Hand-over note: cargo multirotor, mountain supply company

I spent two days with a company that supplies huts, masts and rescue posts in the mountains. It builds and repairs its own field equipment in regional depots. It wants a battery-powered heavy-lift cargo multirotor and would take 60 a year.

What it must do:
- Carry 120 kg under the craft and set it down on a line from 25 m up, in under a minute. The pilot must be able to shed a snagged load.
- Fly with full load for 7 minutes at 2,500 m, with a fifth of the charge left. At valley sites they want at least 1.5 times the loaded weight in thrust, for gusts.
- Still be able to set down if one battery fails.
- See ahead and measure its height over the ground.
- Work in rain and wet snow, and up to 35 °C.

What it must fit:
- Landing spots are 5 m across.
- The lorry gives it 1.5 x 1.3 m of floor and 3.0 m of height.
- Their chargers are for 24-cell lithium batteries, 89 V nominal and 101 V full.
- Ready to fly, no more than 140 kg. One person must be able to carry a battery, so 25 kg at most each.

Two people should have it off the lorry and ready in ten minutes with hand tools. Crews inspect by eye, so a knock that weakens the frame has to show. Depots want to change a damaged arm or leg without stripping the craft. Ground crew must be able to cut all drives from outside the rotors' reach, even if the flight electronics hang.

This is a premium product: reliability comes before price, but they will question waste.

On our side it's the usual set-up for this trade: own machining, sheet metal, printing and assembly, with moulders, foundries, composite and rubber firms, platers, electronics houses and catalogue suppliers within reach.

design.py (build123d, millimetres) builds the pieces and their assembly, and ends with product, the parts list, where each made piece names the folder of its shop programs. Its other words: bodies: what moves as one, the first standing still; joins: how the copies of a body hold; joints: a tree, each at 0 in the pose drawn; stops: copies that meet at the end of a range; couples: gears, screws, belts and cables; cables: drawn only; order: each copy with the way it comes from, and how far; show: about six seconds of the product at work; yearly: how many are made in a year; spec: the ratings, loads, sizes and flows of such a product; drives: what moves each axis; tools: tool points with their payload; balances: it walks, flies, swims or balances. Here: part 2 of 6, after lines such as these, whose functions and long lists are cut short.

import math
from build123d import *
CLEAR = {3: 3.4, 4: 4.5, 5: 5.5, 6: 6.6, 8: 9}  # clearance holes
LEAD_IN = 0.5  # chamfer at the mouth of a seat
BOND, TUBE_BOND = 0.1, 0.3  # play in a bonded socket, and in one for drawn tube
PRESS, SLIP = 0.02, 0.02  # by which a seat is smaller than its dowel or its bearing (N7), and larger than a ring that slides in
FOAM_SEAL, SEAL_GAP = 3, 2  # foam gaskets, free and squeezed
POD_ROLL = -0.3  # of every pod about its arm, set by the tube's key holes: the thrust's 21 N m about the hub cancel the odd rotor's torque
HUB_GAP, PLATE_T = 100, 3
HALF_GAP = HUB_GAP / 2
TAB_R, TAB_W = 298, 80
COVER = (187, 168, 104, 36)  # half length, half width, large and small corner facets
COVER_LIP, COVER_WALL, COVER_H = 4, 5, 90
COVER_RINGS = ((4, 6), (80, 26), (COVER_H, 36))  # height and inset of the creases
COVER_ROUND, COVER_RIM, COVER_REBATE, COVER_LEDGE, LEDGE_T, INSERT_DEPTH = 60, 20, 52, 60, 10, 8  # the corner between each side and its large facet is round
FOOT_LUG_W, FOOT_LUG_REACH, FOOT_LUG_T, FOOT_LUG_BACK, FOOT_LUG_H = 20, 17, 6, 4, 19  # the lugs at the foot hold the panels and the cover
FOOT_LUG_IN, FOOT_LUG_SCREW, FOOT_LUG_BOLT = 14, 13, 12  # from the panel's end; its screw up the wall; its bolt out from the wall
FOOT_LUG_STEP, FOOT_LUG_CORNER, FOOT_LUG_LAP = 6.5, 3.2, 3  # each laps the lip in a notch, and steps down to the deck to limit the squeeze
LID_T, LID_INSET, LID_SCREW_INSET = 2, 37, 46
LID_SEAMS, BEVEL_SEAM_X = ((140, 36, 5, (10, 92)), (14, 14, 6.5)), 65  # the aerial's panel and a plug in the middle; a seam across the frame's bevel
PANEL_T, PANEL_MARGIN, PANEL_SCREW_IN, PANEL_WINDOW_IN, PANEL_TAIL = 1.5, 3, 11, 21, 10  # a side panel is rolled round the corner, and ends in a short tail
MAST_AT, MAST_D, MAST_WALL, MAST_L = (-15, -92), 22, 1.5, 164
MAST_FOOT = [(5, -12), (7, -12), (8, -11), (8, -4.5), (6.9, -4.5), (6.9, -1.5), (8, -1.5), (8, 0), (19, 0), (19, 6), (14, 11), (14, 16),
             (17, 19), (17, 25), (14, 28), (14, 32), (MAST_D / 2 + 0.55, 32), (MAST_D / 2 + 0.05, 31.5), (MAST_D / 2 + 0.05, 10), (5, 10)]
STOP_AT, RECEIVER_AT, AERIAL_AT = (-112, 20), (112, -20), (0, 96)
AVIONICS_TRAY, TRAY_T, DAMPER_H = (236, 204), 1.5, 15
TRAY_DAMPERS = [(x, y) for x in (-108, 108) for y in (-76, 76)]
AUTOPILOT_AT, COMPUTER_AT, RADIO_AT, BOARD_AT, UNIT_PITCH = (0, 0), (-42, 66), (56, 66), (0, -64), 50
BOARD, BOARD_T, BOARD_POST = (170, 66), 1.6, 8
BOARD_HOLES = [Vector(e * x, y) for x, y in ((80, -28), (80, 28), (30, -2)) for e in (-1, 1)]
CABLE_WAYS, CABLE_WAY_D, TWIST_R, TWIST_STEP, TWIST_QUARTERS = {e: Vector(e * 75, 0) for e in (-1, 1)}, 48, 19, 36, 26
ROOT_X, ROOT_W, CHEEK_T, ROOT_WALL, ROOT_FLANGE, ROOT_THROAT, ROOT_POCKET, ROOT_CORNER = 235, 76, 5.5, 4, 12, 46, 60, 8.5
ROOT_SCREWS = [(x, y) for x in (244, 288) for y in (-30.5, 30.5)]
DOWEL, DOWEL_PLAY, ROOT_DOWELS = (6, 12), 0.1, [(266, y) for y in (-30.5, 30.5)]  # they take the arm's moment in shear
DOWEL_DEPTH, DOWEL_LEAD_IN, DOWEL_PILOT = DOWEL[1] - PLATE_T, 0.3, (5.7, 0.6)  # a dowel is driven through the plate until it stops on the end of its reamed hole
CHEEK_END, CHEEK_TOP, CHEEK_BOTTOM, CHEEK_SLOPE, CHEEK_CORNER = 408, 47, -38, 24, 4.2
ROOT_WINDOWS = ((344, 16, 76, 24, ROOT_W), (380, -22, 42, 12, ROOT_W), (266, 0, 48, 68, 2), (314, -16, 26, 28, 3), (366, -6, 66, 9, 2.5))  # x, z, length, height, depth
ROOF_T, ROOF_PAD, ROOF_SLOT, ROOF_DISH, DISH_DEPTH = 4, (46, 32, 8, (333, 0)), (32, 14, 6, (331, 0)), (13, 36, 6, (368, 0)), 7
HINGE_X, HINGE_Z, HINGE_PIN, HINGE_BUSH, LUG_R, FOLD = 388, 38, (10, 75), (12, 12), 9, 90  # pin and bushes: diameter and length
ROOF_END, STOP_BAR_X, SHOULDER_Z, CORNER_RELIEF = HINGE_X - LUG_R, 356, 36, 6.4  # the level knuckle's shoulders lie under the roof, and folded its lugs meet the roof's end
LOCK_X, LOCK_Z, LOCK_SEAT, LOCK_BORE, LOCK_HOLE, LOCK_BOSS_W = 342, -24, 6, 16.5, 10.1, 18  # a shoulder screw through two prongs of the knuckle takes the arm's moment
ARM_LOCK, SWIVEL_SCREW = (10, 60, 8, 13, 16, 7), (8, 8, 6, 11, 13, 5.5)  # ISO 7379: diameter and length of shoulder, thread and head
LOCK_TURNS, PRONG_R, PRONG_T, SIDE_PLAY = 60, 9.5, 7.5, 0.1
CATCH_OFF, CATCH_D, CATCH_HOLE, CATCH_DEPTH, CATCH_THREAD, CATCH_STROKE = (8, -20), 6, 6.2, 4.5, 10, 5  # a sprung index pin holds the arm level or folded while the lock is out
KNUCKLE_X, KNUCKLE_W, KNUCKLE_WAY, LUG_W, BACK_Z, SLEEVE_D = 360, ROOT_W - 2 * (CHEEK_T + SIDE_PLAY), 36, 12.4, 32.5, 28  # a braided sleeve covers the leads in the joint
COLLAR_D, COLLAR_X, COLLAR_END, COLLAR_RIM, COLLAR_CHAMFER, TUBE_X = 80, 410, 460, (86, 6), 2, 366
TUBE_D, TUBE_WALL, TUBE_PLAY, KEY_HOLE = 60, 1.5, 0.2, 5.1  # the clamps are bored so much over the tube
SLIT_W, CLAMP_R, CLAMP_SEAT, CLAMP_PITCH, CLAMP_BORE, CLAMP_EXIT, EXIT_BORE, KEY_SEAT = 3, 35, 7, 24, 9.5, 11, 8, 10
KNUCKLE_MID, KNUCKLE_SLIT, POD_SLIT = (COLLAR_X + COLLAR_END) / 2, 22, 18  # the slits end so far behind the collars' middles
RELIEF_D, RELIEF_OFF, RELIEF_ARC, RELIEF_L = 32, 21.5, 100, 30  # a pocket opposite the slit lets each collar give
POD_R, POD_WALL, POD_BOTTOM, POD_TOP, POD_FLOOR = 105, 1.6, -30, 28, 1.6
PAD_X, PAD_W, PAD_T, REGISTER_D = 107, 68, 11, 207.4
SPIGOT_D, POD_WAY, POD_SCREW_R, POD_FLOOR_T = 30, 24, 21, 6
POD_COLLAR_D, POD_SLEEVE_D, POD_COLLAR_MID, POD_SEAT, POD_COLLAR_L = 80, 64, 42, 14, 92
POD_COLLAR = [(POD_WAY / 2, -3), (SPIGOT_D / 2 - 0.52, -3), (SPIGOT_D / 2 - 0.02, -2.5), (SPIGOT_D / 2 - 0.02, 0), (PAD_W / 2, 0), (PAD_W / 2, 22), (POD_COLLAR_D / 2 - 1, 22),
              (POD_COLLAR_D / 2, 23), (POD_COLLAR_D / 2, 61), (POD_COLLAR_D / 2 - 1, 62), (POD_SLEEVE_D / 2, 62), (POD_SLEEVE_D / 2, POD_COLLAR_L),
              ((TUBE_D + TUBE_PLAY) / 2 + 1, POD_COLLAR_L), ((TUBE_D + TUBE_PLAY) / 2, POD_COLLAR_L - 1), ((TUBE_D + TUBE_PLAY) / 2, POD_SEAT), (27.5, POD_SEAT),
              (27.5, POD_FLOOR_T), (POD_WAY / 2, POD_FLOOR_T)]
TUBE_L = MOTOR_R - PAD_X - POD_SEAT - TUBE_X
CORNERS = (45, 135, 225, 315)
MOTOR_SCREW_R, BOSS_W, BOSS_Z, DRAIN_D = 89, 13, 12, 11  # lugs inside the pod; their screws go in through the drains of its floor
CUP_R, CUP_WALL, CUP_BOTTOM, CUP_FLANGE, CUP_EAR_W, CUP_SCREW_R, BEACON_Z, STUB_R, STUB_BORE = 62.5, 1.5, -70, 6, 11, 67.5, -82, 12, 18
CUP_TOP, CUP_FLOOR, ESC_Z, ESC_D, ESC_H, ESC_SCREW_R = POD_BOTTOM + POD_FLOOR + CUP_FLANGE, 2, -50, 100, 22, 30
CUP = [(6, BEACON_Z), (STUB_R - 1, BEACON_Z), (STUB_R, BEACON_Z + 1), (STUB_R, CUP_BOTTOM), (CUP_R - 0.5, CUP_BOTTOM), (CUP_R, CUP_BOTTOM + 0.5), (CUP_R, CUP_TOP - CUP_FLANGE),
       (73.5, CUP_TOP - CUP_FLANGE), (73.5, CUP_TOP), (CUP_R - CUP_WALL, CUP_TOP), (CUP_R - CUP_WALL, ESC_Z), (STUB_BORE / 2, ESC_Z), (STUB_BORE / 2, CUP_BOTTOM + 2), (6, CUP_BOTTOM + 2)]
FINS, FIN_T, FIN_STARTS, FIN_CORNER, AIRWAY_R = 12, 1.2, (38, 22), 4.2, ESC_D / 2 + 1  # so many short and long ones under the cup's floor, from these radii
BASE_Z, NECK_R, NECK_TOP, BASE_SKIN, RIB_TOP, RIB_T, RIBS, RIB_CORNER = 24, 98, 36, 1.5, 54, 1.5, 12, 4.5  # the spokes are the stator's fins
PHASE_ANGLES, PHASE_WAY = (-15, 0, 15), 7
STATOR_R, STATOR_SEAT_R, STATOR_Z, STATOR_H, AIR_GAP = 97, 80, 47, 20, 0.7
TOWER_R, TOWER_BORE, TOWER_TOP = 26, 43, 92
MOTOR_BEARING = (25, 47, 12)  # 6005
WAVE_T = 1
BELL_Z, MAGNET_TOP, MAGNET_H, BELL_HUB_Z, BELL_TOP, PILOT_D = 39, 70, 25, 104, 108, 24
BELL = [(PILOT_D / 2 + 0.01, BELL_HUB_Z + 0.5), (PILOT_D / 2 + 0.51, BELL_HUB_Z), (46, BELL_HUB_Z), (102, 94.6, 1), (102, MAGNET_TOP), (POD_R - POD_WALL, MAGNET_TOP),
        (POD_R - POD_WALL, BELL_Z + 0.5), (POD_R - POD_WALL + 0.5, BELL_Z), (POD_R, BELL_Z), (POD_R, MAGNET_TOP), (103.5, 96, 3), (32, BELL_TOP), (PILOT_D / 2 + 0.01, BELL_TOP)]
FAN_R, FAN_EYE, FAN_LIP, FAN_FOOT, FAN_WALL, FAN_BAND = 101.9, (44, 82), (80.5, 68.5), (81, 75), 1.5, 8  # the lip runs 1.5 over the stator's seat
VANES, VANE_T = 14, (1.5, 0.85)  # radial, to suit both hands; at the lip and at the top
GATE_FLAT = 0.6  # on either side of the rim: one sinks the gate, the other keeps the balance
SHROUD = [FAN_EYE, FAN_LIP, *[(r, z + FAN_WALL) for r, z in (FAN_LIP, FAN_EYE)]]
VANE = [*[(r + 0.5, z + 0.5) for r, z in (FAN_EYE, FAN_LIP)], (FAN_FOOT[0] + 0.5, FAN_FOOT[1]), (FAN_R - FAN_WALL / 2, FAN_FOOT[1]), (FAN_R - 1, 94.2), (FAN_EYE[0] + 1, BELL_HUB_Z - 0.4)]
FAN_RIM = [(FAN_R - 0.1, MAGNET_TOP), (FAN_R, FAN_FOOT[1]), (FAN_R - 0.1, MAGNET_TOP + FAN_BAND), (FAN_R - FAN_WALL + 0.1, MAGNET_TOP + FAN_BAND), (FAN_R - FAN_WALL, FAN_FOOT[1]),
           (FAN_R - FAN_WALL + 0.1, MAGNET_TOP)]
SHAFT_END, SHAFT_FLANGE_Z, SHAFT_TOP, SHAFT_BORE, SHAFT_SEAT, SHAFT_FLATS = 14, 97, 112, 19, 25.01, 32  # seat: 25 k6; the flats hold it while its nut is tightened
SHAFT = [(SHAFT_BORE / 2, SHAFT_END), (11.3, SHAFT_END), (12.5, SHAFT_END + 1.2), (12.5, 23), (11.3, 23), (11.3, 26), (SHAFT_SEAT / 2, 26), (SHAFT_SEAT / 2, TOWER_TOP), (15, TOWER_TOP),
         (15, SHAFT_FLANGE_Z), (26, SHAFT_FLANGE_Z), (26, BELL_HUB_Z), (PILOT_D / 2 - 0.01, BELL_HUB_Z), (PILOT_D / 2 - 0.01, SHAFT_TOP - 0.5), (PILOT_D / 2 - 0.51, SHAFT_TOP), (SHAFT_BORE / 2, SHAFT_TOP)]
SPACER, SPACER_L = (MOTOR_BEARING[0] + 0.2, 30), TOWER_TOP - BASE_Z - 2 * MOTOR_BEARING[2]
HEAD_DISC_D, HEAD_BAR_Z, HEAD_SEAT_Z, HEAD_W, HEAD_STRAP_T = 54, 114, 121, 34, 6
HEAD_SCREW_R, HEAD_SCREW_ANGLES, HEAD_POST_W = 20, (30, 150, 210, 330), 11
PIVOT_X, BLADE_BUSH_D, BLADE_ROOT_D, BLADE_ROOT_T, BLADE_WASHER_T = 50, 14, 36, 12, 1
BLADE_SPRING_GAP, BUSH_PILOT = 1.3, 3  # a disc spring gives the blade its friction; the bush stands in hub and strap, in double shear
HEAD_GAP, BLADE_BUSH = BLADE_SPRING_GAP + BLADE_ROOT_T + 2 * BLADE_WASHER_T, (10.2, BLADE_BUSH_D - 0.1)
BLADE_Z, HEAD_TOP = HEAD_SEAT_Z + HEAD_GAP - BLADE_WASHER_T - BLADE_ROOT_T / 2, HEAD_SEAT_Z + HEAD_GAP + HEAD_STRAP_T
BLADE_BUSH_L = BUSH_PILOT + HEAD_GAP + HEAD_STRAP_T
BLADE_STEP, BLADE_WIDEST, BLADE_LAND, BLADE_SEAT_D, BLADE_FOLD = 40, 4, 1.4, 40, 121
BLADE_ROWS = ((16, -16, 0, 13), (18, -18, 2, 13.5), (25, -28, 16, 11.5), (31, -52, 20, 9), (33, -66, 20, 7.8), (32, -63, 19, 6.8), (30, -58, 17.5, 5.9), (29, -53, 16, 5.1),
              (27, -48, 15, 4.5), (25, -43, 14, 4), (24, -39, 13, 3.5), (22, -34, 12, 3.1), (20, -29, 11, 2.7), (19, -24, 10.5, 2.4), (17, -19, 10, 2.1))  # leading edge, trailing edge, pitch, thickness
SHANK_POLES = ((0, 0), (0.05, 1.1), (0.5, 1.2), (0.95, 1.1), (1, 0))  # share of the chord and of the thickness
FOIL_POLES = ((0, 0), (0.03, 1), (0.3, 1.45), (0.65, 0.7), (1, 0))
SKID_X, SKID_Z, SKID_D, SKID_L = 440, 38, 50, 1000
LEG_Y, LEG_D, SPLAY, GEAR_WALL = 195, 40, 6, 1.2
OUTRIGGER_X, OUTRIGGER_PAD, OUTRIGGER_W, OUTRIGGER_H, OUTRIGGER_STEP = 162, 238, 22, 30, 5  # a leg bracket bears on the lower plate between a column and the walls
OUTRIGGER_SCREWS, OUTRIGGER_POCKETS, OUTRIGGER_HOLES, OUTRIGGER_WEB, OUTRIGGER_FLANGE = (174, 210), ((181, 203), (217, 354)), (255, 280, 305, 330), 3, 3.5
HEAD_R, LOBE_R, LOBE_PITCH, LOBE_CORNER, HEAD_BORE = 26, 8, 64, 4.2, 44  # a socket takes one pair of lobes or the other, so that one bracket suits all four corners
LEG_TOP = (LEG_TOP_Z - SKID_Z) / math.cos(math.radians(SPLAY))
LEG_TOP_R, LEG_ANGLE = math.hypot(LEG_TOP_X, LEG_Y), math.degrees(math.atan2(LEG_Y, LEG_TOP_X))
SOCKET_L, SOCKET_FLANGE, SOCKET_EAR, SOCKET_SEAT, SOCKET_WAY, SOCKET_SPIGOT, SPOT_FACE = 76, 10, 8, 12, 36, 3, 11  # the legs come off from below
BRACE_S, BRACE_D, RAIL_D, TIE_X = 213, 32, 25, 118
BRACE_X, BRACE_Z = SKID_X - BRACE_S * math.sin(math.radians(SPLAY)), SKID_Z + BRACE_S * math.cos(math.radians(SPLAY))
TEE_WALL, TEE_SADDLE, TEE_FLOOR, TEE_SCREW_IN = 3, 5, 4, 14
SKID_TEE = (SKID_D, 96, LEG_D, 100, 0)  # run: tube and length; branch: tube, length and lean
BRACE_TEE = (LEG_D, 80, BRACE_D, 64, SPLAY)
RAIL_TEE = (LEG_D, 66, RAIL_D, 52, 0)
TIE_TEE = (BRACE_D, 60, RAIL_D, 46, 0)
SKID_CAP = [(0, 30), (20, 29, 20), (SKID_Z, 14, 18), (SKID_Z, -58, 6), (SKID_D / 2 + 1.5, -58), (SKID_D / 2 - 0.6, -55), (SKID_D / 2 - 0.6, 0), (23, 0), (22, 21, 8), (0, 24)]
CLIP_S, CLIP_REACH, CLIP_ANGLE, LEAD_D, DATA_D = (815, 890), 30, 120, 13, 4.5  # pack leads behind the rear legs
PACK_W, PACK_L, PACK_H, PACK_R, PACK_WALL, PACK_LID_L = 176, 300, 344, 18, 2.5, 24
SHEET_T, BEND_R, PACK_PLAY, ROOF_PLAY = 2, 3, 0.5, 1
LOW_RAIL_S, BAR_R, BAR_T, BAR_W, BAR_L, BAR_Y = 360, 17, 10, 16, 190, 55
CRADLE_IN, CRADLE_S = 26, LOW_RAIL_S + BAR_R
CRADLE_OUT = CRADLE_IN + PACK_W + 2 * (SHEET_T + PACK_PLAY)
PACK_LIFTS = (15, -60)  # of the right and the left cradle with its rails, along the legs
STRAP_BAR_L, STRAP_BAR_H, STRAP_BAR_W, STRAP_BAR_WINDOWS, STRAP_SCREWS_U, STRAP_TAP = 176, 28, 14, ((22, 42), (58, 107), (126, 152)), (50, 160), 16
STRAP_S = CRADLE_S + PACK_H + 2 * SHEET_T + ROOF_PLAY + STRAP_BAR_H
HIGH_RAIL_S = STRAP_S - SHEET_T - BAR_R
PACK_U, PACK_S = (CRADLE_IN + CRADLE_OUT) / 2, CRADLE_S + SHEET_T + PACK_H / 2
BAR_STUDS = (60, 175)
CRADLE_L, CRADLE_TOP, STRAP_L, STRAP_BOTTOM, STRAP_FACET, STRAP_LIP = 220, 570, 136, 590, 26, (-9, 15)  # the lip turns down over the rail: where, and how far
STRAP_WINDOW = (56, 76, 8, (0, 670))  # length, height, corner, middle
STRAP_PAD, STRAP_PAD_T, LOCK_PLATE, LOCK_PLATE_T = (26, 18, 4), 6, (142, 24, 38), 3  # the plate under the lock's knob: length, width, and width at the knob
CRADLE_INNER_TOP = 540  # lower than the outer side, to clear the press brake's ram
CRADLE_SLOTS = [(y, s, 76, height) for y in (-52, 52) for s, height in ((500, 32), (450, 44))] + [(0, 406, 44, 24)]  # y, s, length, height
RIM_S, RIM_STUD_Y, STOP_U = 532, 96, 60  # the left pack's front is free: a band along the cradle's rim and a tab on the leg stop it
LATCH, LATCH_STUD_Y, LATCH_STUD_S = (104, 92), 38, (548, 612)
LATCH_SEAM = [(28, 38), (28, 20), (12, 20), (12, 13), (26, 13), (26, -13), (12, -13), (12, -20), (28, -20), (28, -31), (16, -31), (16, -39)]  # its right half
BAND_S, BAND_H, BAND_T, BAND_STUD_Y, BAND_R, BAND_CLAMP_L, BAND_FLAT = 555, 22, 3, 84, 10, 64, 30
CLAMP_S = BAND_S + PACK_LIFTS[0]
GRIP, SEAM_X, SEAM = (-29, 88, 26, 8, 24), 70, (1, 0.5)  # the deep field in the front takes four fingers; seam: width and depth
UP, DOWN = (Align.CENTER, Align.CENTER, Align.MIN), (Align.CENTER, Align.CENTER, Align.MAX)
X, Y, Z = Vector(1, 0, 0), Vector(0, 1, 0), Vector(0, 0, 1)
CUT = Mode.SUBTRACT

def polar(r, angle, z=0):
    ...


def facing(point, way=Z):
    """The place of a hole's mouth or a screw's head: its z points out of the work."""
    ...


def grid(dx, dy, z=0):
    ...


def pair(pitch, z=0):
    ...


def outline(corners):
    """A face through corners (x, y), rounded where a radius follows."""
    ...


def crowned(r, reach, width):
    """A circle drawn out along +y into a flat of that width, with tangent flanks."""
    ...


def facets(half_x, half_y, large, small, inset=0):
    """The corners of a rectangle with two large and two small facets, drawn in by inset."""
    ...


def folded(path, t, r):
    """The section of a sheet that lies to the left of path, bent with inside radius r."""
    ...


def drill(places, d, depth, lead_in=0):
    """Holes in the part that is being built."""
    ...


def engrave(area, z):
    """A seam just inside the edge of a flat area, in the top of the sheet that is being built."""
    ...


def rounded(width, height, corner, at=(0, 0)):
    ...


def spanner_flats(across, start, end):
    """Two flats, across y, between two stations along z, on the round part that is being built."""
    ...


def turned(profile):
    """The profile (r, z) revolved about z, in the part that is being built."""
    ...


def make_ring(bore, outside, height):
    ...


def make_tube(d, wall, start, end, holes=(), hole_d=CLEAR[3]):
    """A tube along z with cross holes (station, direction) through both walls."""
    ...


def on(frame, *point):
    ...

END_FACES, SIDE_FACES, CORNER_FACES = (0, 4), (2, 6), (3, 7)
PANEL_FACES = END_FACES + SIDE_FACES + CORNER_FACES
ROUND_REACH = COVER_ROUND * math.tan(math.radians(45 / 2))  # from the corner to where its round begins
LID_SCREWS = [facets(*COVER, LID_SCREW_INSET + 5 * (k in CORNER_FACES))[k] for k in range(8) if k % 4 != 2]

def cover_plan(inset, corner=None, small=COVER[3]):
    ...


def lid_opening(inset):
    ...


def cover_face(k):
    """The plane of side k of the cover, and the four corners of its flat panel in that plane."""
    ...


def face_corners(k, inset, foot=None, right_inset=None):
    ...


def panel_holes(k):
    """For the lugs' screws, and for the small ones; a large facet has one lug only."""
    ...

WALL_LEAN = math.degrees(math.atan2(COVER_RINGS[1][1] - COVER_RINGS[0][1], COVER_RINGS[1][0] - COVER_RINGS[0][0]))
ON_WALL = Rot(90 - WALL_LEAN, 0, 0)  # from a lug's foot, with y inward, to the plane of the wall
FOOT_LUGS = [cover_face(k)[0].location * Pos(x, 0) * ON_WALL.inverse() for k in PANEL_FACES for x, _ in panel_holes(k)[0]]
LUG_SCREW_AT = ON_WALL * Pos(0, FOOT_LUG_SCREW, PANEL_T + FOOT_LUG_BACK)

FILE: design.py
def make_cover_frame():
    with BuildPart() as frame:
        extrude(cover_plan(0), COVER_LIP)
        for at in FOOT_LUGS:
            extrude(at * rounded(FOOT_LUG_W + 2, FOOT_LUG_REACH, 1, (0, -FOOT_LUG_REACH / 2 - FOOT_LUG_LAP)), COVER_LIP, -Z, mode=CUT)
        loft([Pos(0, 0, z) * cover_plan(inset) for z, inset in COVER_RINGS], ruled=True)
        loft([Pos(0, 0, z) * cover_plan(inset + COVER_WALL) for z, inset in COVER_RINGS[:2]], ruled=True, mode=CUT)
        extrude(cover_plan(COVER_RIM), COVER_LIP, mode=CUT)
        extrude(Pos(0, 0, COVER_H) * lid_opening(COVER_LEDGE), -2 * LEDGE_T, mode=CUT)
        extrude(Pos(0, 0, COVER_H) * lid_opening(COVER_REBATE), -SEAL_GAP, mode=CUT)
        (z0, inset0), (z1, inset1) = COVER_RINGS[1:]
        with Locations(*[Rot(0, 0, turn) * Pos(-BEVEL_SEAM_X, (inset0 + inset1) / 2 - COVER[1], (z0 + z1) / 2) * Rot(45, 0, 0) for turn in (0, 180)]):
            Box(SEAM[0], 2 * (z1 - z0), 2 * SEAM[1], mode=CUT)
        for k in PANEL_FACES:
            plane = cover_face(k)[0]
            extrude(plane * outline([(*p, 6) for p in face_corners(k, PANEL_WINDOW_IN, PANEL_SCREW_IN)]), -COVER_WALL, mode=CUT)
            for holes, pilot in zip(panel_holes(k), (3.4, 2.3)):
                drill([plane.location * Pos(*p) for p in holes], pilot, COVER_WALL)
        drill([(*p, COVER_H) for p in LID_SCREWS], 5, INSERT_DEPTH)
    return frame.part


def make_cover_lug():
    inner, outer = ([on(ON_WALL, 0, s, depth) for s in (0, FOOT_LUG_H)] for depth in (PANEL_T, PANEL_T + FOOT_LUG_BACK))
    slope, deck = math.tan(math.radians(WALL_LEAN)), -COVER_LIP - SEAL_GAP
    with BuildPart() as lug:
        with BuildSketch(Plane.YZ):
            add(outline([(-FOOT_LUG_REACH, deck), (-FOOT_LUG_STEP, deck), (-FOOT_LUG_STEP, 0, FOOT_LUG_CORNER), (inner[0].Y - inner[0].Z * slope, 0), (inner[1].Y, inner[1].Z),
                         (outer[1].Y, outer[1].Z, 2.5), (outer[0].Y + (FOOT_LUG_T - outer[0].Z) * slope, FOOT_LUG_T, FOOT_LUG_CORNER), (-FOOT_LUG_REACH, FOOT_LUG_T, 2)]))
        extrude(amount=FOOT_LUG_W / 2, both=True)
        drill([(0, -FOOT_LUG_BOLT, FOOT_LUG_T)], CLEAR[4], FOOT_LUG_T - deck)
        drill([LUG_SCREW_AT], CLEAR[4], FOOT_LUG_BACK)
    return lug.part


def flat_panel(k, corners):
    """In the part that is being built."""
    extrude(outline(corners), PANEL_T)
    for holes, d in zip(panel_holes(k), (5, 4)):
        drill([(*p, PANEL_T) for p in holes], d, PANEL_T)


def make_panel(k):
    with BuildPart() as panel:
        flat_panel(k, [(*p, 4) for p in face_corners(k, PANEL_MARGIN)])
    return panel.part


def panel_roll():
    """For a side panel: a plane across the roll at its foot, with z down its axis; its length, angle and inside radius."""
    k = SIDE_FACES[0]
    _, low, high, _ = (Vector(p) for p in face_corners(k, PANEL_MARGIN, right_inset=0))
    down, angle = (low - high).normalized(), cover_face(k)[0].z_dir.get_angle(cover_face(k + 1)[0].z_dir)
    return Plane(low, Z.cross(down), down), (high - low).length, angle, round(-ROUND_REACH * down.Y / math.tan(math.radians(angle / 2)), 1)


def make_end_panel():
    return make_panel(END_FACES[0])


def make_side_panel():
    k, (across, length, angle, radius) = SIDE_FACES[0], panel_roll()
    a, b, c, d = face_corners(k, PANEL_MARGIN, right_inset=0)
    axis = Axis(across.origin - Z * radius, -across.z_dir)
    with BuildPart() as panel:
        flat_panel(k, [(*a, 4), b, c, (*d, 4)])
        revolve(panel.faces().sort_by(Axis.X)[-1], axis, angle)
        tail = Plane(across.origin, across.x_dir, Z) * outline([(0, 0), (PANEL_TAIL, 0, PANEL_TAIL - 2), (PANEL_TAIL, length, 4), (0, length)])
        extrude(tail.rotate(axis, angle), PANEL_T)
    return panel.part


def make_corner_panel():
    return make_panel(CORNER_FACES[0])


def make_cover_gasket():
    with BuildPart() as gasket:
        with BuildSketch():
            add(cover_plan(1))
            add(cover_plan(COVER_RIM), mode=CUT)
        extrude(amount=FOAM_SEAL)
    return gasket.part


def make_lid_gasket():
    with BuildPart() as gasket:
        with BuildSketch():
            add(lid_opening(COVER_REBATE + 0.5))
            add(lid_opening(COVER_LEDGE), mode=CUT)
        extrude(amount=FOAM_SEAL)
    return gasket.part


def make_cover_lid():
    with BuildPart() as lid:
        with BuildSketch():
            add(cover_plan(LID_INSET, 5))
            for places, d in ((LID_SCREWS, CLEAR[4]), ([MAST_AT, STOP_AT, RECEIVER_AT], 16.3), ([AERIAL_AT], 8.3)):
                with Locations(*places):
                    Circle(d / 2, mode=CUT)
        extrude(amount=LID_T)
        for seam in LID_SEAMS:
            engrave(rounded(*seam), LID_T)
    return lid.part


def make_mast_foot():
    with BuildPart() as foot:
        turned(MAST_FOOT)
    return foot.part


def make_mast():
    return make_tube(MAST_D, MAST_WALL, 0, MAST_L)


UNIT_SCREWS = [Vector(*at) + p for at in (AUTOPILOT_AT, COMPUTER_AT, RADIO_AT) for p in pair(UNIT_PITCH)]
BOARD_POSTS = [Vector(*BOARD_AT) + p for p in BOARD_HOLES]


def make_avionics_tray():
    with BuildPart() as tray:
        with BuildSketch():
            add(outline([(*p, 8) for p in facets(AVIONICS_TRAY[0] / 2, AVIONICS_TRAY[1] / 2, 20, 20)]))
            for places, d in ((TRAY_DAMPERS, CLEAR[4]), (UNIT_SCREWS, CLEAR[3]), (BOARD_POSTS, 4.2), (CABLE_WAYS.values(), CABLE_WAY_D)):
                with Locations(*places):
                    Circle(d / 2, mode=CUT)
        extrude(amount=TRAY_T)
    return tray.part


def make_board(size, holes, hole_d):
    with BuildPart() as board:
        with BuildSketch():
            Rectangle(*size)
            with Locations(*holes):
                Circle(hole_d / 2, mode=CUT)
        extrude(amount=BOARD_T)
    return board.part


def make_signal_board():
    return make_board(BOARD, BOARD_HOLES, 3.2)


# ======== Arm

HINGE_AT = Pos(HINGE_X, 0, HINGE_Z)
HINGE_SEATS = [HINGE_AT * facing(Y * e * KNUCKLE_W / 2, Y * e) for e in (-1, 1)]
LOCK_AT = facing((LOCK_X, LOCK_SEAT - ROOT_W / 2, LOCK_Z), -Y)
CATCH_AT = HINGE_AT * facing((CATCH_OFF[0], ROOT_W / 2, CATCH_OFF[1]), Y)
CATCH_HOLES = [HINGE_AT * Rot(0, a, 0) * facing((CATCH_OFF[0], KNUCKLE_W / 2, CATCH_OFF[1]), Y) for a in (0, FOLD)]
PRONG_Y = ROOT_THROAT / 2 - 2 * SIDE_PLAY
POD_SCREWS = [polar(POD_SCREW_R, a) for a in CORNERS]
POD_COLLAR_AT = Location(Plane((-PAD_X, 0, 0), Z, -X))  # on a pod: z toward the hub, x up
KNUCKLE_CLAMP_AT = Location(Plane((KNUCKLE_MID, 0, 0), -Z, X))
POD_CLAMP_AT = Pos(0, 0, POD_COLLAR_MID)


def clamp_screws(at):
    return [at * facing((CLAMP_R, CLAMP_SEAT, z), Y) for z in (-CLAMP_PITCH / 2, CLAMP_PITCH / 2)]


def key_screws(at, d):
    return [at * facing(Y * e * (d / 2 - 0.5), Y * e) for e in (-1, 1)]


def slit_collar(at, d, below, above):
    """Makes a collar a clamp: a relief, a slit, two screws across it, and two that key the tube. at: z along the tube, x toward the slit."""
    extrude(at * arc_slots(RELIEF_OFF, RELIEF_D, [180], RELIEF_ARC), RELIEF_L / 2, both=True, mode=CUT)
    with BuildSketch(Plane(at * Location(Plane((d / 2 + 4, 0, above), Z, X))), mode=Mode.PRIVATE) as slit:
        SlotOverall(2 * (above + below), SLIT_W)
    extrude(slit.sketch, -(d - TUBE_D) / 2 - 5, mode=CUT)
    seats = clamp_screws(at)
    drill([s * Pos(0, 0, d / 2) for s in seats], CLAMP_BORE, d / 2)
    drill(seats, CLEAR[5], CLAMP_SEAT)
    drill(seats, 5, d / 2)
    drill([s * Pos(0, 0, -CLAMP_SEAT - CLAMP_EXIT) for s in seats], EXIT_BORE, d / 2)
    drill([s * Pos(0, 0, 1) for s in key_screws(at, d)], KEY_SEAT, 1)
    drill(key_screws(at, d), 5, (d - TUBE_D) / 2 + 1)


def make_root_bracket():
    """A box girder that is open below: two cheeks and a roof."""
    inside, half, boss = ROOT_W - 2 * CHEEK_T, ROOT_W / 2, LOCK_BOSS_W / 2
    rooms = [rounded(end - start, inside, ROOT_CORNER, ((start + end) / 2, 0)) for start, end in ((TAB_R, LOCK_X - boss), (LOCK_X + boss, COLLAR_END))]
    with BuildPart() as bracket:
        with BuildSketch(Plane.XZ):
            add(outline([(ROOT_X, -HALF_GAP), (TAB_R, -HALF_GAP), (TAB_R + CHEEK_SLOPE, CHEEK_BOTTOM, 20), (CHEEK_END, CHEEK_BOTTOM, 10), (CHEEK_END, CHEEK_TOP - 12, 8),
                         (CHEEK_END - 12, CHEEK_TOP, 8), (TAB_R, CHEEK_TOP), (TAB_R, HALF_GAP), (ROOT_X, HALF_GAP)]))
        extrude(amount=half, both=True)
        extrude(Pos(0, 0, CHEEK_TOP) * rounded(*ROOF_PAD), HALF_GAP - CHEEK_TOP, Z)
        for top, throat_end, wide in ((SHOULDER_Z, COLLAR_END, rooms), (CHEEK_TOP - ROOF_T, STOP_BAR_X, rooms[:1]), (HALF_GAP, TAB_R - ROOF_T, ())):  # hollowed from below, in three steps
            with BuildSketch(Plane.XY.offset(top)):
                add([rounded(2 * (throat_end - ROOT_X), ROOT_THROAT, ROOT_CORNER, (ROOT_X, 0)), *wide])
            extrude(amount=-HALF_GAP - top, mode=CUT)
        with BuildSketch(Plane.XY.offset(SHOULDER_Z)):  # beyond the roof
            with Locations((ROOF_END, 0)):
                Rectangle(COLLAR_END - ROOF_END, inside, align=(Align.MIN, Align.CENTER))
            with Locations(*[(ROOF_END, p.X) for p in pair(inside - CORNER_RELIEF)]):
                Circle(CORNER_RELIEF / 2)
        extrude(amount=HALF_GAP, mode=CUT)
        with BuildSketch(Plane.YZ.offset(ROOT_X)):  # between the screw lugs
            RectangleRounded(ROOT_W - 2 * ROOT_WALL, HUB_GAP - 2 * ROOT_FLANGE, ROOT_CORNER)
        extrude(amount=ROOT_POCKET, mode=CUT)
        extrude(Pos(0, 0, HALF_GAP) * rounded(*ROOF_SLOT), ROOT_FLANGE, -Z, mode=CUT)
        extrude(Pos(0, 0, CHEEK_TOP) * rounded(*ROOF_DISH), DISH_DEPTH, -Z, mode=CUT)
        for x, z, length, height, depth in ROOT_WINDOWS:
            for e in (-1, 1):
                extrude(Plane.XZ.offset(e * half) * rounded(length, height, CHEEK_CORNER, (x, z)), min(depth, half), Y * e, mode=CUT)
        drill([facing((x, y, e * HALF_GAP), Z * e) for x, y in ROOT_SCREWS for e in (-1, 1)], 6, ROOT_FLANGE + 6)
        dowels = [facing((x, y, e * HALF_GAP), Z * e) for x, y in ROOT_DOWELS for e in (-1, 1)]
        drill(dowels, DOWEL[0] - PRESS, DOWEL_DEPTH, DOWEL_LEAD_IN)
        drill(dowels, DOWEL_PILOT[0], DOWEL_DEPTH + DOWEL_PILOT[1])
        drill([HINGE_AT * facing(Y * half, Y)], HINGE_PIN[0] - PRESS, ROOT_W, DOWEL_LEAD_IN)
        drill([CATCH_AT], CATCH_THREAD, CHEEK_T)
        drill([LOCK_AT * Pos(0, 0, LOCK_SEAT)], LOCK_BORE, LOCK_SEAT)
        drill([LOCK_AT], ARM_LOCK[0], ARM_LOCK[1], LEAD_IN)  # the lock's shoulder seats on this floor, so that it can't draw the cheeks together
        drill([LOCK_AT], ARM_LOCK[2], ROOT_W)
    return bracket.part


def make_knuckle():
    half, sole, top = KNUCKLE_W / 2, LOCK_Z - PRONG_R, HINGE_Z + LUG_R
    flank, lug_back = [(PRONG_Y, sole), (half, -8, 30), (half, SHOULDER_Z)], ROOF_END + 0.3
    with BuildPart() as knuckle:
        extrude(Plane.YZ.offset(KNUCKLE_X) * outline(flank + [(-y, *rest) for y, *rest in flank[::-1]]), COLLAR_X - KNUCKLE_X)
        with BuildSketch(Plane.XZ):  # hinge lugs
            add(outline([(lug_back, SHOULDER_Z), (COLLAR_X, SHOULDER_Z), (COLLAR_X, top - 5), (COLLAR_X - 12, top, 6), (lug_back, top, HINGE_X - lug_back)]))
        extrude(amount=half, both=True)
        with BuildSketch(Plane.XY.offset(BACK_Z)):  # between them
            with Locations((KNUCKLE_X, 0)):
                RectangleRounded(2 * (COLLAR_X - KNUCKLE_X), KNUCKLE_W - 2 * LUG_W, 6.5)
        extrude(amount=2 * LUG_R, mode=CUT)
        for e in (-1, 1):
            with BuildSketch(Plane.XZ.offset(e * PRONG_Y)):  # a prong for the lock
                with Locations((LOCK_X, LOCK_Z)):
                    Circle(PRONG_R)
                    Rectangle(KNUCKLE_X - LOCK_X, 2 * PRONG_R, align=(Align.MIN, Align.CENTER))
            extrude(amount=-e * PRONG_T)
        with Locations(KNUCKLE_CLAMP_AT * Pos(0, 0, COLLAR_X - KNUCKLE_MID)):
            Cylinder(COLLAR_RIM[0] / 2, COLLAR_RIM[1], align=UP)
            Cylinder(COLLAR_D / 2, COLLAR_END - COLLAR_X, align=UP)
        chamfer(knuckle.faces().sort_by(Axis.X)[-1].edges(), COLLAR_CHAMFER)
        drill([facing((COLLAR_END, 0, 0), X)], TUBE_D + TUBE_PLAY, COLLAR_END - TUBE_X, 1)
        drill([facing((KNUCKLE_X, 0, 0), -X)], KNUCKLE_WAY, TUBE_X - KNUCKLE_X)
        drill(HINGE_SEATS, HINGE_BUSH[0], half, LEAD_IN)
        drill([facing((LOCK_X, -PRONG_Y, LOCK_Z), -Y)], LOCK_HOLE, 2 * PRONG_Y, LEAD_IN)
        drill(CATCH_HOLES, CATCH_HOLE, CATCH_DEPTH)
        slit_collar(KNUCKLE_CLAMP_AT, COLLAR_D, KNUCKLE_SLIT, COLLAR_END - KNUCKLE_MID)
    return knuckle.part


def make_arm_tube():
    return make_tube(TUBE_D, TUBE_WALL, 0, TUBE_L, [(KNUCKLE_MID - TUBE_X, Y), (TUBE_L + POD_SEAT - POD_COLLAR_MID, polar(1, 90 + POD_ROLL))], KEY_HOLE)

def make_pod_collar():
    with BuildPart() as collar:
        turned(POD_COLLAR)
        drill([p + Z * POD_FLOOR_T for p in POD_SCREWS], CLEAR[6], POD_FLOOR_T)
        slit_collar(POD_CLAMP_AT, POD_COLLAR_D, POD_SLIT, POD_COLLAR_L - POD_COLLAR_MID)
    return collar.part


# ======== Motor pod and rotor


def arc_slots(r, width, middles, span):
    """Slots along a circle, each span degrees from centre to centre."""
    with BuildSketch(mode=Mode.PRIVATE) as slots:
        for a in middles:
            SlotArc(Edge.make_circle(r, start_angle=a - span / 2, end_angle=a + span / 2), width)
    return slots.sketch


def make_pod_housing():
    bore_r, floor = POD_R - POD_WALL, POD_BOTTOM + POD_FLOOR
    with BuildPart() as housing:
        extrude(Pos(0, 0, POD_BOTTOM) * Rot(0, 0, 90) * crowned(POD_R, PAD_X, PAD_W), POD_TOP - POD_BOTTOM)
        drill([(0, 0, POD_TOP)], REGISTER_D, POD_TOP - BASE_Z, LEAD_IN)
        for start, end, lugs in ((floor, BOSS_Z, False), (BOSS_Z, BASE_Z, True)):
            with BuildSketch(Plane.XY.offset(start)) as pocket:
                with Locations(Rot(0, 0, 180)):
                    Circle(bore_r)
                with Locations((PAD_T - PAD_X, 0)):
                    Rectangle(POD_R, 2 * POD_R, align=(Align.MAX, Align.CENTER), mode=CUT)
                if lugs:
                    with PolarLocations(POD_R, len(CORNERS), CORNERS[0]):
                        SlotCenterToCenter(2 * (POD_R - MOTOR_SCREW_R), BOSS_W, mode=CUT)
                fillet([v for v in pocket.vertices() if abs(math.hypot(v.X, v.Y) - bore_r) < 0.01], 6.5)
            extrude(amount=end - start, mode=CUT)
        drill([polar(MOTOR_SCREW_R, a, floor) for a in CORNERS], DRAIN_D, POD_FLOOR)
        drill([(0, 0, floor)], 2 * CUP_R + 0.3, POD_FLOOR)
        drill([polar(CUP_SCREW_R, a, floor) for a in CORNERS], CLEAR[4], POD_FLOOR)
        drill([polar(MOTOR_SCREW_R, a, BASE_Z) for a in CORNERS], CLEAR[6], BASE_Z - BOSS_Z)
        drill([POD_COLLAR_AT], SPIGOT_D, PAD_T, LEAD_IN)
        drill([POD_COLLAR_AT * Pos(p) for p in POD_SCREWS], 6, PAD_T)
    return housing.part


def make_motor_base():
    seat_top, inner_r, shoulder_r = STATOR_Z + STATOR_H, STATOR_SEAT_R - 2, STATOR_SEAT_R + 1.5
    slot_in, slot_out = STATOR_SEAT_R - 0.05, NECK_R - BASE_SKIN
    _, bearing_d, bearing_w = MOTOR_BEARING
    with BuildPart() as base:
        turned([(0, BASE_Z), (REGISTER_D / 2 - 0.05, BASE_Z), (REGISTER_D / 2 - 0.05, POD_TOP), (NECK_R, POD_TOP), (NECK_R, NECK_TOP),
                (shoulder_r, NECK_TOP), (shoulder_r, STATOR_Z), (STATOR_SEAT_R - 0.05, STATOR_Z), (STATOR_SEAT_R - 0.05, seat_top - LEAD_IN),
                (STATOR_SEAT_R - 0.05 - LEAD_IN, seat_top), (inner_r, seat_top), (inner_r, RIB_TOP), (TOWER_R, RIB_TOP), (TOWER_R, TOWER_TOP), (0, TOWER_TOP)])
        with BuildSketch(Plane.XY.offset(BASE_Z)) as windows:  # between the spokes
            Circle(inner_r)
            Circle(TOWER_R, mode=CUT)
            with PolarLocations(0, RIBS // 2, angular_range=180):
                Rectangle(2 * POD_R, RIB_T, mode=CUT)
            fillet(windows.vertices(), RIB_CORNER)
        extrude(amount=RIB_TOP - BASE_Z, mode=CUT)
        extrude(Pos(0, 0, BASE_Z) * arc_slots((slot_in + slot_out) / 2, slot_out - slot_in, (0, 90, 180, 270), 70), NECK_TOP - BASE_SKIN - BASE_Z, mode=CUT)  # the skin over these turns the air outward
        drill([polar(MOTOR_SCREW_R, a, NECK_TOP) for a in PHASE_ANGLES], PHASE_WAY, BASE_SKIN)
        drill([(0, 0, TOWER_TOP)], TOWER_BORE, TOWER_TOP - BASE_Z)
        drill([(0, 0, TOWER_TOP)], bearing_d + SLIP, bearing_w + WAVE_T, LEAD_IN)  # the ring is bonded while the wave washer preloads it
        drill([facing((0, 0, BASE_Z), -Z)], bearing_d - PRESS, bearing_w, LEAD_IN)
        drill([polar(MOTOR_SCREW_R, a, NECK_TOP) for a in CORNERS], 6, NECK_TOP - BASE_Z)
    return base.part


def make_motor_shaft():
    with BuildPart() as shaft:
        turned(SHAFT)
        drill([polar(HEAD_SCREW_R, a, BELL_HUB_Z) for a in HEAD_SCREW_ANGLES], 6, BELL_HUB_Z - SHAFT_FLANGE_Z)
        spanner_flats(SHAFT_FLATS, SHAFT_FLANGE_Z, BELL_HUB_Z)
    return shaft.part


def make_bearing_spacer():
    return make_ring(*SPACER, SPACER_L)


def make_bell():
    with BuildPart() as bell:
        turned(BELL)
        drill([polar(HEAD_SCREW_R, a, BELL_TOP) for a in HEAD_SCREW_ANGLES], CLEAR[6], BELL_TOP - BELL_HUB_Z)
    return bell.part


def make_fan():
    root, tip = VANE_T
    with BuildPart() as vane:
        extrude(Plane.XZ * outline(VANE), root, both=True)
        extrude(Plane.YZ * outline([(-root / 2, FAN_LIP[1]), (root / 2, FAN_LIP[1]), (tip / 2, BELL_HUB_Z), (-tip / 2, BELL_HUB_Z)]), FAN_R, both=True, mode=Mode.INTERSECT)
    with BuildPart() as fan:
        turned(SHROUD)
        turned(FAN_RIM)  # lies in the bell, and the magnet ring shuts it in
        outer, inner = [(r - GATE_FLAT, z) for r, z in FAN_RIM[:3]], [(r - GATE_FLAT, z) for r, z in FAN_RIM[3:]]
        for turn in (0, 180):  # the wall follows each flat
            for face, r, mode in ((inner[::-1], FAN_R - 2 * GATE_FLAT, Mode.ADD), (outer, FAN_R + 1, CUT)):
                extrude(Rot(0, 0, turn) * (Plane.YZ * outline([*face, (r, face[-1][1]), (r, face[0][1])])), 14, both=True, mode=mode)
        with PolarLocations(0, VANES, 180 / VANES):
            add(vane.part)
    return fan.part


ESC_SCREWS = [polar(ESC_SCREW_R, a) for a in (0, 120, 240)]


def between_fins(inner_r):
    """The room inside the cup's wall, from that radius outward."""
    with BuildSketch(mode=Mode.PRIVATE) as room:
        Circle(CUP_R - CUP_WALL)
        Circle(inner_r, mode=CUT)
        for k, start in enumerate(FIN_STARTS):
            with PolarLocations(CUP_R, FINS, k * 180 / FINS):
                SlotOverall(2 * (CUP_R - start), FIN_T, mode=CUT)
        fillet([v for v in room.vertices() if math.hypot(v.X, v.Y) > AIRWAY_R - 1], FIN_CORNER)
    return room.sketch


def make_controller_cup():
    with BuildPart() as cup:
        turned(CUP)
        with BuildSketch(Plane.XY.offset(CUP_TOP)) as ears:  # all that stays of the flange
            Circle(CUP_R)
            with PolarLocations(0, len(CORNERS) // 2, CORNERS[0], 180):
                SlotCenterToCenter(2 * CUP_SCREW_R, CUP_EAR_W)
            fillet([v for v in ears.vertices() if abs(math.hypot(v.X, v.Y) - CUP_R) < 0.01 and abs(v.Y) > 1], 4.5)
        extrude(amount=BEACON_Z - CUP_TOP, mode=Mode.INTERSECT)
        drill([polar(CUP_SCREW_R, a, CUP_TOP) for a in CORNERS], 4, CUP_FLANGE)
        extrude(Pos(0, 0, CUP_BOTTOM) * between_fins(STUB_R), ESC_Z - CUP_FLOOR - CUP_BOTTOM, mode=CUT)
        extrude(Pos(0, 0, ESC_Z) * between_fins(AIRWAY_R), -CUP_FLOOR, mode=CUT)  # airways round the controller
        drill([p + Z * ESC_Z for p in ESC_SCREWS], CLEAR[4], CUP_FLOOR)
    return cup.part


def make_rotor_hub():
    post = polar(HEAD_SCREW_R, HEAD_SCREW_ANGLES[0])
    with BuildPart() as hub:
        with BuildSketch(Plane.XY.offset(BELL_TOP)):
            Circle(HEAD_DISC_D / 2)
        extrude(amount=HEAD_BAR_Z - BELL_TOP)
        with BuildSketch(Plane.XY.offset(HEAD_BAR_Z)):
            SlotCenterToCenter(2 * PIVOT_X, HEAD_W)
        extrude(amount=HEAD_SEAT_Z - HEAD_BAR_Z)
        with Locations(*pair(2 * PIVOT_X, HEAD_BAR_Z)):
            Cylinder(10, HEAD_BAR_Z - BELL_TOP, align=DOWN)
        with BuildSketch(Plane.XY.offset(HEAD_SEAT_Z)):
            with Locations(*pair(2 * post.X)):
                SlotCenterToCenter(2 * post.Y, HEAD_POST_W, rotation=90)
        extrude(amount=HEAD_GAP)
        drill([facing((0, 0, BELL_TOP), -Z)], PILOT_D + 0.02, SHAFT_TOP - BELL_TOP + 1, LEAD_IN)
        drill([polar(HEAD_SCREW_R, a, HEAD_TOP) for a in HEAD_SCREW_ANGLES], CLEAR[6], HEAD_TOP - BELL_TOP)
        drill(pair(2 * PIVOT_X, HEAD_SEAT_Z), 10, HEAD_SEAT_Z - BELL_TOP)
        drill(pair(2 * PIVOT_X, HEAD_SEAT_Z), BLADE_BUSH_D, BUSH_PILOT)
    return hub.part


def make_rotor_strap():
    with BuildPart() as strap:
        with BuildSketch():
            SlotCenterToCenter(2 * PIVOT_X, HEAD_W)
            with Locations(*[polar(HEAD_SCREW_R, a) for a in HEAD_SCREW_ANGLES]):
                Circle(CLEAR[6] / 2, mode=CUT)
            with Locations(*pair(2 * PIVOT_X)):
                Circle(BLADE_BUSH_D / 2, mode=CUT)
        extrude(amount=HEAD_STRAP_T)
    return strap.part


def make_blade_bush():
    return make_ring(*BLADE_BUSH, BLADE_BUSH_L)


def make_blade_washer():
    return make_ring(BLADE_BUSH_D + 0.2, BLADE_ROOT_D - 2, BLADE_WASHER_T)


def camber_point(k, share, hand):
    """On the mean line of blade station k, share of the chord behind the leading edge."""
    lead, trail, pitch, _ = BLADE_ROWS[k]
    y = lead + (trail - lead) * share
    arch = 0.15 * (lead - trail) * share * (1 - share) * min(k / 3, 1)
    return Vector(k * BLADE_STEP, hand * y, y * math.tan(math.radians(pitch)) + arch)


def blade_section(k, hand):
    """An aerofoil about the mean line, with a land at both edges; at the shank it is an oval."""
    foil, thickness = min(max(k - 1, 0) / 2, 1), BLADE_ROWS[k][3]
    poles = [[a + (b - a) * foil for a, b in zip(*both)] for both in zip(SHANK_POLES, FOIL_POLES)]
    top, bottom = ([camber_point(k, s, hand) + Z * e * (BLADE_LAND + (thickness - BLADE_LAND) * f) / 2 for s, f in poles] for e in (1, -1))
    return Face(Wire([Edge.make_bezier(*top), Edge.make_line(top[-1], bottom[-1]), Edge.make_bezier(*bottom[::-1]), Edge.make_line(bottom[0], top[0])]))


def make_blade(hand):
    with BuildPart() as blade:
        loft([blade_section(k, hand) for k in range(BLADE_WIDEST + 1)])
        loft([blade_section(k, hand) for k in range(BLADE_WIDEST, len(BLADE_ROWS))])
        drill([facing(Z * e * BLADE_ROOT_T, Z * e) for e in (-1, 1)], BLADE_SEAT_D, BLADE_ROOT_T / 2)  # flat for the washers
        Cylinder(BLADE_ROOT_D / 2, BLADE_ROOT_T, rotation=(0, 0, 180))
        drill([(0, 0, BLADE_ROOT_T)], BLADE_BUSH_D, 2 * BLADE_ROOT_T)
    return blade.part


def make_left_blade():
    """For the rotors that turn anticlockwise."""
    return make_blade(1)


def make_right_blade():
    """For the rotors that turn clockwise."""
    return make_blade(-1)


# ======== Landing gear


def tee_seat(tee):
    """From the run's axis to the end of the tube in the branch."""
    return tee[0] / 2 + TEE_FLOOR


def tee_screw(tee):
    """From the run's axis to the screw in the branch."""
    return tee[3] - TEE_SCREW_IN


def tee_radii(tee):
    return max(tee[0], tee[2] + 2) / 2 + TEE_WALL, tee[2] / 2 + TEE_WALL


def tee_screws(tee):
    run_r, branch_r = tee_radii(tee)
    return [facing(Y * run_r, Y), Rot(0, tee[4], 0) * facing((0, branch_r, tee_screw(tee)), Y)]


def make_tee(tee):
    """The run lies along x, the branch rises from a saddle and leans toward +x."""
    run_d, run_l, branch_d, branch_l, lean = tee
    run_r, branch_r = tee_radii(tee)
    branch, shoulder = Rot(0, lean, 0), run_r + TEE_SADDLE
    overhang = math.ceil(branch_l * math.sin(math.radians(lean)))
    with BuildPart() as fitting:
        extrude(Plane.YZ.offset(-branch_r - 1) * crowned(run_r, shoulder + 4, 2 * branch_r), min(2 * branch_r + 2 + overhang, run_l / 2 + branch_r + 1))
        with Locations(branch * Pos(0, 0, shoulder)):
            Box(2 * run_l, 2 * run_l, run_l, align=UP, mode=CUT)
            Cylinder(branch_r, branch_l - shoulder, align=UP)
        Cylinder(run_r, run_l, rotation=(0, -90, 0))
        drill([facing(X * e * run_l / 2, X * e) for e in (-1, 1)], run_d + TUBE_BOND, run_l / 2, LEAD_IN)
        drill([branch * Pos(0, 0, branch_l)], branch_d + TUBE_BOND, branch_l - tee_seat(tee), LEAD_IN)
        drill([branch * Pos(0, 0, branch_l)], branch_d - 2 * TEE_WALL, branch_l)  # the run's adhesive is injected here once the tee is in place
        drill(tee_screws(tee), 3, TEE_WALL + 2)
    return fitting.part


def make_skid_tee():
    return make_tee(SKID_TEE)


LEVEL = Rot(0, SPLAY, 0)  # at the top of a leg: from its own lean to the level
SOCKET_SCREWS = [LEVEL * facing((0, p.X, -SOCKET_EAR), -Z) for p in pair(LOBE_PITCH)]
SOCKET_TEE_SCREW = facing((0, LEG_D / 2 + TEE_WALL, TEE_SCREW_IN - SOCKET_L), Y)
LOBES = [X * LEG_TOP_R + polar(LOBE_PITCH / 2, side + e * LEG_ANGLE) for side in (90, 270) for e in (-1, 1)]


def make_leg_socket():
    """The leg lies along z, and the flange is level."""
    with BuildPart() as socket:
        with BuildSketch(Plane(LEVEL)):
            with PolarLocations(0, 2):
                add(crowned(HEAD_R, LOBE_PITCH / 2 + LOBE_R, 2 * LOBE_R - 2))
        extrude(amount=-2 * SOCKET_FLANGE)
        split(bisect_by=Plane.XY.offset(-SOCKET_FLANGE))
        with Locations(LEVEL):
            Cylinder(HEAD_BORE / 2 - SLIP, SOCKET_SPIGOT, align=UP)
        with Locations((0, 0, -SOCKET_L)):
            Cylinder(LEG_D / 2 + TEE_WALL, SOCKET_L - SOCKET_FLANGE, align=UP)
        drill([facing(-Z * SOCKET_L, -Z)], LEG_D + TUBE_BOND, SOCKET_L - SOCKET_SEAT, LEAD_IN)
        drill([facing(-Z * SOCKET_L, -Z)], SOCKET_WAY, 2 * SOCKET_L)
        drill([s * Pos(0, 0, SOCKET_EAR) for s in SOCKET_SCREWS], SPOT_FACE, SOCKET_EAR)
        drill(SOCKET_SCREWS, CLEAR[6], SOCKET_EAR)
        drill([SOCKET_TEE_SCREW], 3, TEE_WALL + 2)
    return socket.part


def make_leg_bracket():
    """An I-beam along x from the hub's axis, under the lower plate at z = 0, with a lobed head for the socket."""
    half, depth = OUTRIGGER_W / 2, OUTRIGGER_H - OUTRIGGER_STEP
    middle = depth / 2 - OUTRIGGER_H
    with BuildPart() as bracket:
        with BuildSketch():
            add(rounded(LEG_TOP_R - OUTRIGGER_X, OUTRIGGER_W, 4, ((LEG_TOP_R + OUTRIGGER_X) / 2, 0)))
            with Locations((LEG_TOP_R, 0)):
                Circle(HEAD_R)
            with Locations(*LOBES):
                Circle(LOBE_R)
            offset(amount=LOBE_CORNER)  # out and in again rounds the inside corners
            offset(amount=-LOBE_CORNER)
        extrude(amount=-OUTRIGGER_H)
        with Locations((OUTRIGGER_PAD, 0)):  # clears the plate's screws and the folding arm
            Box(LEG_TOP_R, HUB_GAP, OUTRIGGER_STEP, align=(Align.MIN, Align.CENTER, Align.MAX), mode=CUT)
        for start, end in OUTRIGGER_POCKETS:
            for e in (-1, 1):
                extrude(Plane.XZ.offset(e * half) * rounded(end - start, depth - 2 * OUTRIGGER_FLANGE, LOBE_CORNER, ((start + end) / 2, middle)), half - OUTRIGGER_WEB / 2, Y * e, mode=CUT)
        drill([facing((x, half, middle), Y) for x in OUTRIGGER_HOLES], 10, OUTRIGGER_W)
        drill([(x, 0) for x in OUTRIGGER_SCREWS], 8, 18)
        drill([facing((LEG_TOP_R, 0, -OUTRIGGER_H), -Z)], HEAD_BORE, depth - OUTRIGGER_FLANGE, LEAD_IN)
        drill([facing(p - Z * OUTRIGGER_H, -Z) for p in LOBES], 6, 17)
    return bracket.part


def make_brace_tee():
    return make_tee(BRACE_TEE)


def make_rail_tee():
    return make_tee(RAIL_TEE)


def make_tie_tee():
    return make_tee(TIE_TEE)


def make_leg(side=0):
    outward = (tee_screw(SKID_TEE), LOW_RAIL_S + PACK_LIFTS[side], CLAMP_S, HIGH_RAIL_S + PACK_LIFTS[side])
    return make_tube(LEG_D, GEAR_WALL, tee_seat(SKID_TEE), LEG_TOP - SOCKET_SEAT, [(s, X) for s in outward] + [(BRACE_S, Y), (LEG_TOP + SOCKET_TEE_SCREW.position.Z, Y)])


def make_left_leg():
    return make_leg(1)


def make_cross_tube(d, wall, half, holes):
    """A tube that is the same either side of its middle."""
    return make_tube(d, wall, -half, half, [(e * s, way) for s, way in holes for e in (-1, 1)])


def make_skid():
    return make_cross_tube(SKID_D, GEAR_WALL, SKID_L / 2, [(LEG_Y, X)])


def make_brace():
    return make_cross_tube(BRACE_D, GEAR_WALL, BRACE_X - tee_seat(BRACE_TEE), [(TIE_X, X), (BRACE_X - tee_screw(BRACE_TEE), Y)])


def make_tie():
    return make_cross_tube(RAIL_D, GEAR_WALL, LEG_Y - tee_seat(TIE_TEE), [(LEG_Y - tee_screw(TIE_TEE), X)])


def make_rail():
    return make_cross_tube(RAIL_D, GEAR_WALL, LEG_Y - tee_seat(RAIL_TEE), [(BAR_Y, X), (LEG_Y - tee_screw(RAIL_TEE), X)])


BAND_CLAMP_SCREW = facing(-X * (LEG_D / 2 + TEE_WALL), -X)
BAR_SCREW = facing(-X * BAR_R, -X)


def make_band_clamp():
    with BuildPart() as clamp:
        extrude(Rot(0, 0, -90) * crowned(LEG_D / 2 + TEE_WALL, BAND_FLAT, 22), BAND_CLAMP_L / 2, both=True)
        drill([facing(Z * e * BAND_CLAMP_L / 2, Z * e) for e in (-1, 1)], LEG_D + TUBE_BOND, BAND_CLAMP_L / 2, LEAD_IN)
        drill([facing(X * BAND_FLAT, X)], 5, BAND_FLAT - LEG_D / 2 + 1)
        drill([BAND_CLAMP_SCREW], 3, TEE_WALL + 2)
    return clamp.part


def make_skid_cap():
    with BuildPart() as cap:
        turned(SKID_CAP)
    return cap.part


CLIP_EYES, DATA_EYE = [(CLIP_REACH, y) for y in (-8.5, 8.5)], (CLIP_REACH + 10, 0)


def make_lead_clip():
    with BuildPart() as clip:
        with BuildSketch():
            add(Rot(0, 0, -90) * crowned(LEG_D / 2 + 2.5, CLIP_REACH + 16, 36))
            Circle(LEG_D / 2 + 0.15, mode=CUT)
            with Locations(*CLIP_EYES):
                Circle(LEAD_D / 2 + 0.5, mode=CUT)
            with Locations(DATA_EYE):
                Circle(DATA_D / 2 + 0.5, mode=CUT)
                Rectangle(LEAD_D, DATA_D - 1, align=(Align.MIN, Align.CENTER), mode=CUT)
            with Locations(*[(x, 2 * y) for x, y in CLIP_EYES]):  # the leads are pressed in from the side
                Rectangle(LEAD_D - 2, LEAD_D + 4, mode=CUT)
        extrude(amount=5, both=True)
    return clip.part


# ======== Cradles, in the frame of the legs: x outward, z along them

CRADLE_PATH = [(CRADLE_IN, CRADLE_INNER_TOP), (CRADLE_IN, CRADLE_S), (CRADLE_OUT, CRADLE_S), (CRADLE_OUT, CRADLE_TOP)]
STRAP_PATH = [(CRADLE_OUT, STRAP_BOTTOM), (CRADLE_OUT, STRAP_S - STRAP_FACET), (CRADLE_OUT - STRAP_FACET, STRAP_S), (STRAP_LIP[0], STRAP_S), (STRAP_LIP[0] - STRAP_LIP[1], STRAP_S - STRAP_LIP[1])]
BAND_PATH = [(CRADLE_OUT, 14 - BAND_STUD_Y), (CRADLE_OUT, -PACK_L / 2), (BAND_FLAT, -PACK_L / 2), (BAND_FLAT, -LEG_Y - 12)]
STOP_PATH = [(STOP_U, -PACK_L / 2), *BAND_PATH[2:]]
RIM_PATH = [STOP_PATH[0], (CRADLE_IN, -PACK_L / 2), (CRADLE_IN, CRADLE_L / 2)]
FLOOR_STUDS = [facing((u, y, CRADLE_S + SHEET_T), -Z) for u in BAR_STUDS for y in (-BAR_Y, BAR_Y)]
STRAP_HOLES = [Vector(u, y, STRAP_S) for y in (-BAR_Y, BAR_Y) for u in STRAP_SCREWS_U]
RIM_STUDS = [facing((CRADLE_IN + SHEET_T, y, RIM_S), -X) for y in (-RIM_STUD_Y, RIM_STUD_Y)]
LATCH_STUDS = [facing((CRADLE_OUT - SHEET_T, y, s), X) for s in LATCH_STUD_S for y in (-LATCH_STUD_Y, LATCH_STUD_Y)]
BAND_STUDS = [facing((CRADLE_OUT - SHEET_T, y, BAND_S), X) for y in (-BAND_STUD_Y, BAND_STUD_Y)]


def make_cradle():
    with BuildPart() as cradle:
        extrude(Plane.XZ * folded(CRADLE_PATH, SHEET_T, BEND_R), CRADLE_L / 2, both=True)
        with BuildSketch(Plane.YZ):
            for y, s, length, height in CRADLE_SLOTS:
                with Locations((y, s)):
                    RectangleRounded(length, height, 6)
        extrude(amount=CRADLE_OUT, mode=CUT)
        with BuildSketch(Plane.XY.offset(CRADLE_S)):
            with Locations((PACK_U, 0)):
                RectangleRounded(130, 80, 10)
            with Locations(*[(PACK_U, p.X) for p in pair(166)]):
                RectangleRounded(130, 34, 10)
        extrude(amount=SHEET_T, mode=CUT)
        drill([s * Pos(0, 0, SHEET_T) for s in FLOOR_STUDS + LATCH_STUDS[:2] + BAND_STUDS + RIM_STUDS], 5, SHEET_T)
    return cradle.part


def make_strap():
    with BuildPart() as strap:
        extrude(Plane.XZ * folded(STRAP_PATH, SHEET_T, BEND_R), STRAP_L / 2, both=True)
        with BuildSketch(Plane.YZ.offset(CRADLE_OUT)):  # the outer side narrows to the latch plate
            add(rounded(*STRAP_WINDOW))
            for e in (-1, 1):
                add(outline([(e * y, s) for y, s in ((LATCH[0] / 2 - 4, STRAP_BOTTOM), (STRAP_L / 2, STRAP_BOTTOM), (STRAP_L / 2, STRAP_S - STRAP_FACET - 12), (LATCH[0] / 2 - 4, STRAP_S - 3 * STRAP_FACET))[::e]]))
        extrude(amount=-SHEET_T, mode=CUT)
        extrude(Pos(0, 0, STRAP_S) * rounded(124, 56, 10, (PACK_U - 20, 0)), SHEET_T, -Z, mode=CUT)
        drill([(PACK_U, y, STRAP_S) for y in (-BAR_Y, BAR_Y)], CLEAR[8], SHEET_T)
        drill(STRAP_HOLES, CLEAR[5], SHEET_T)
        drill([s * Pos(0, 0, SHEET_T) for s in LATCH_STUDS[2:]], 5, SHEET_T)
    return strap.part


def make_strap_pad():
    with BuildPart() as pad:
        with BuildSketch():
            RectangleRounded(*STRAP_PAD)
            Circle(CLEAR[5] / 2, mode=CUT)
        extrude(amount=STRAP_PAD_T)
    return pad.part


def make_lock_plate():
    length, width, eye = LOCK_PLATE
    with BuildPart() as plate:
        with BuildSketch():
            add(rounded(length, width, 6, (sum(STRAP_SCREWS_U) / 2, 0)))
            add(rounded(eye + 8, eye, 12, (PACK_U, 0)))
            for places, d in (([(u, 0) for u in STRAP_SCREWS_U], CLEAR[5]), ([(PACK_U, 0)], CLEAR[8])):
                with Locations(*places):
                    Circle(d / 2, mode=CUT)
        extrude(amount=LOCK_PLATE_T)
    return plate.part


def make_latch_plate():
    with BuildPart() as plate:
        with BuildSketch():
            RectangleRounded(*LATCH, 8)
            with Locations(*grid(2 * LATCH_STUD_Y, LATCH_STUD_S[1] - LATCH_STUD_S[0])):
                Circle(CLEAR[5] / 2, mode=CUT)
            RectangleRounded(40, 16, 4, mode=CUT)
        extrude(amount=SHEET_T)
        engrave(outline(LATCH_SEAM[::-1] + [(-x, y) for x, y in LATCH_SEAM]), SHEET_T)
    return plate.part
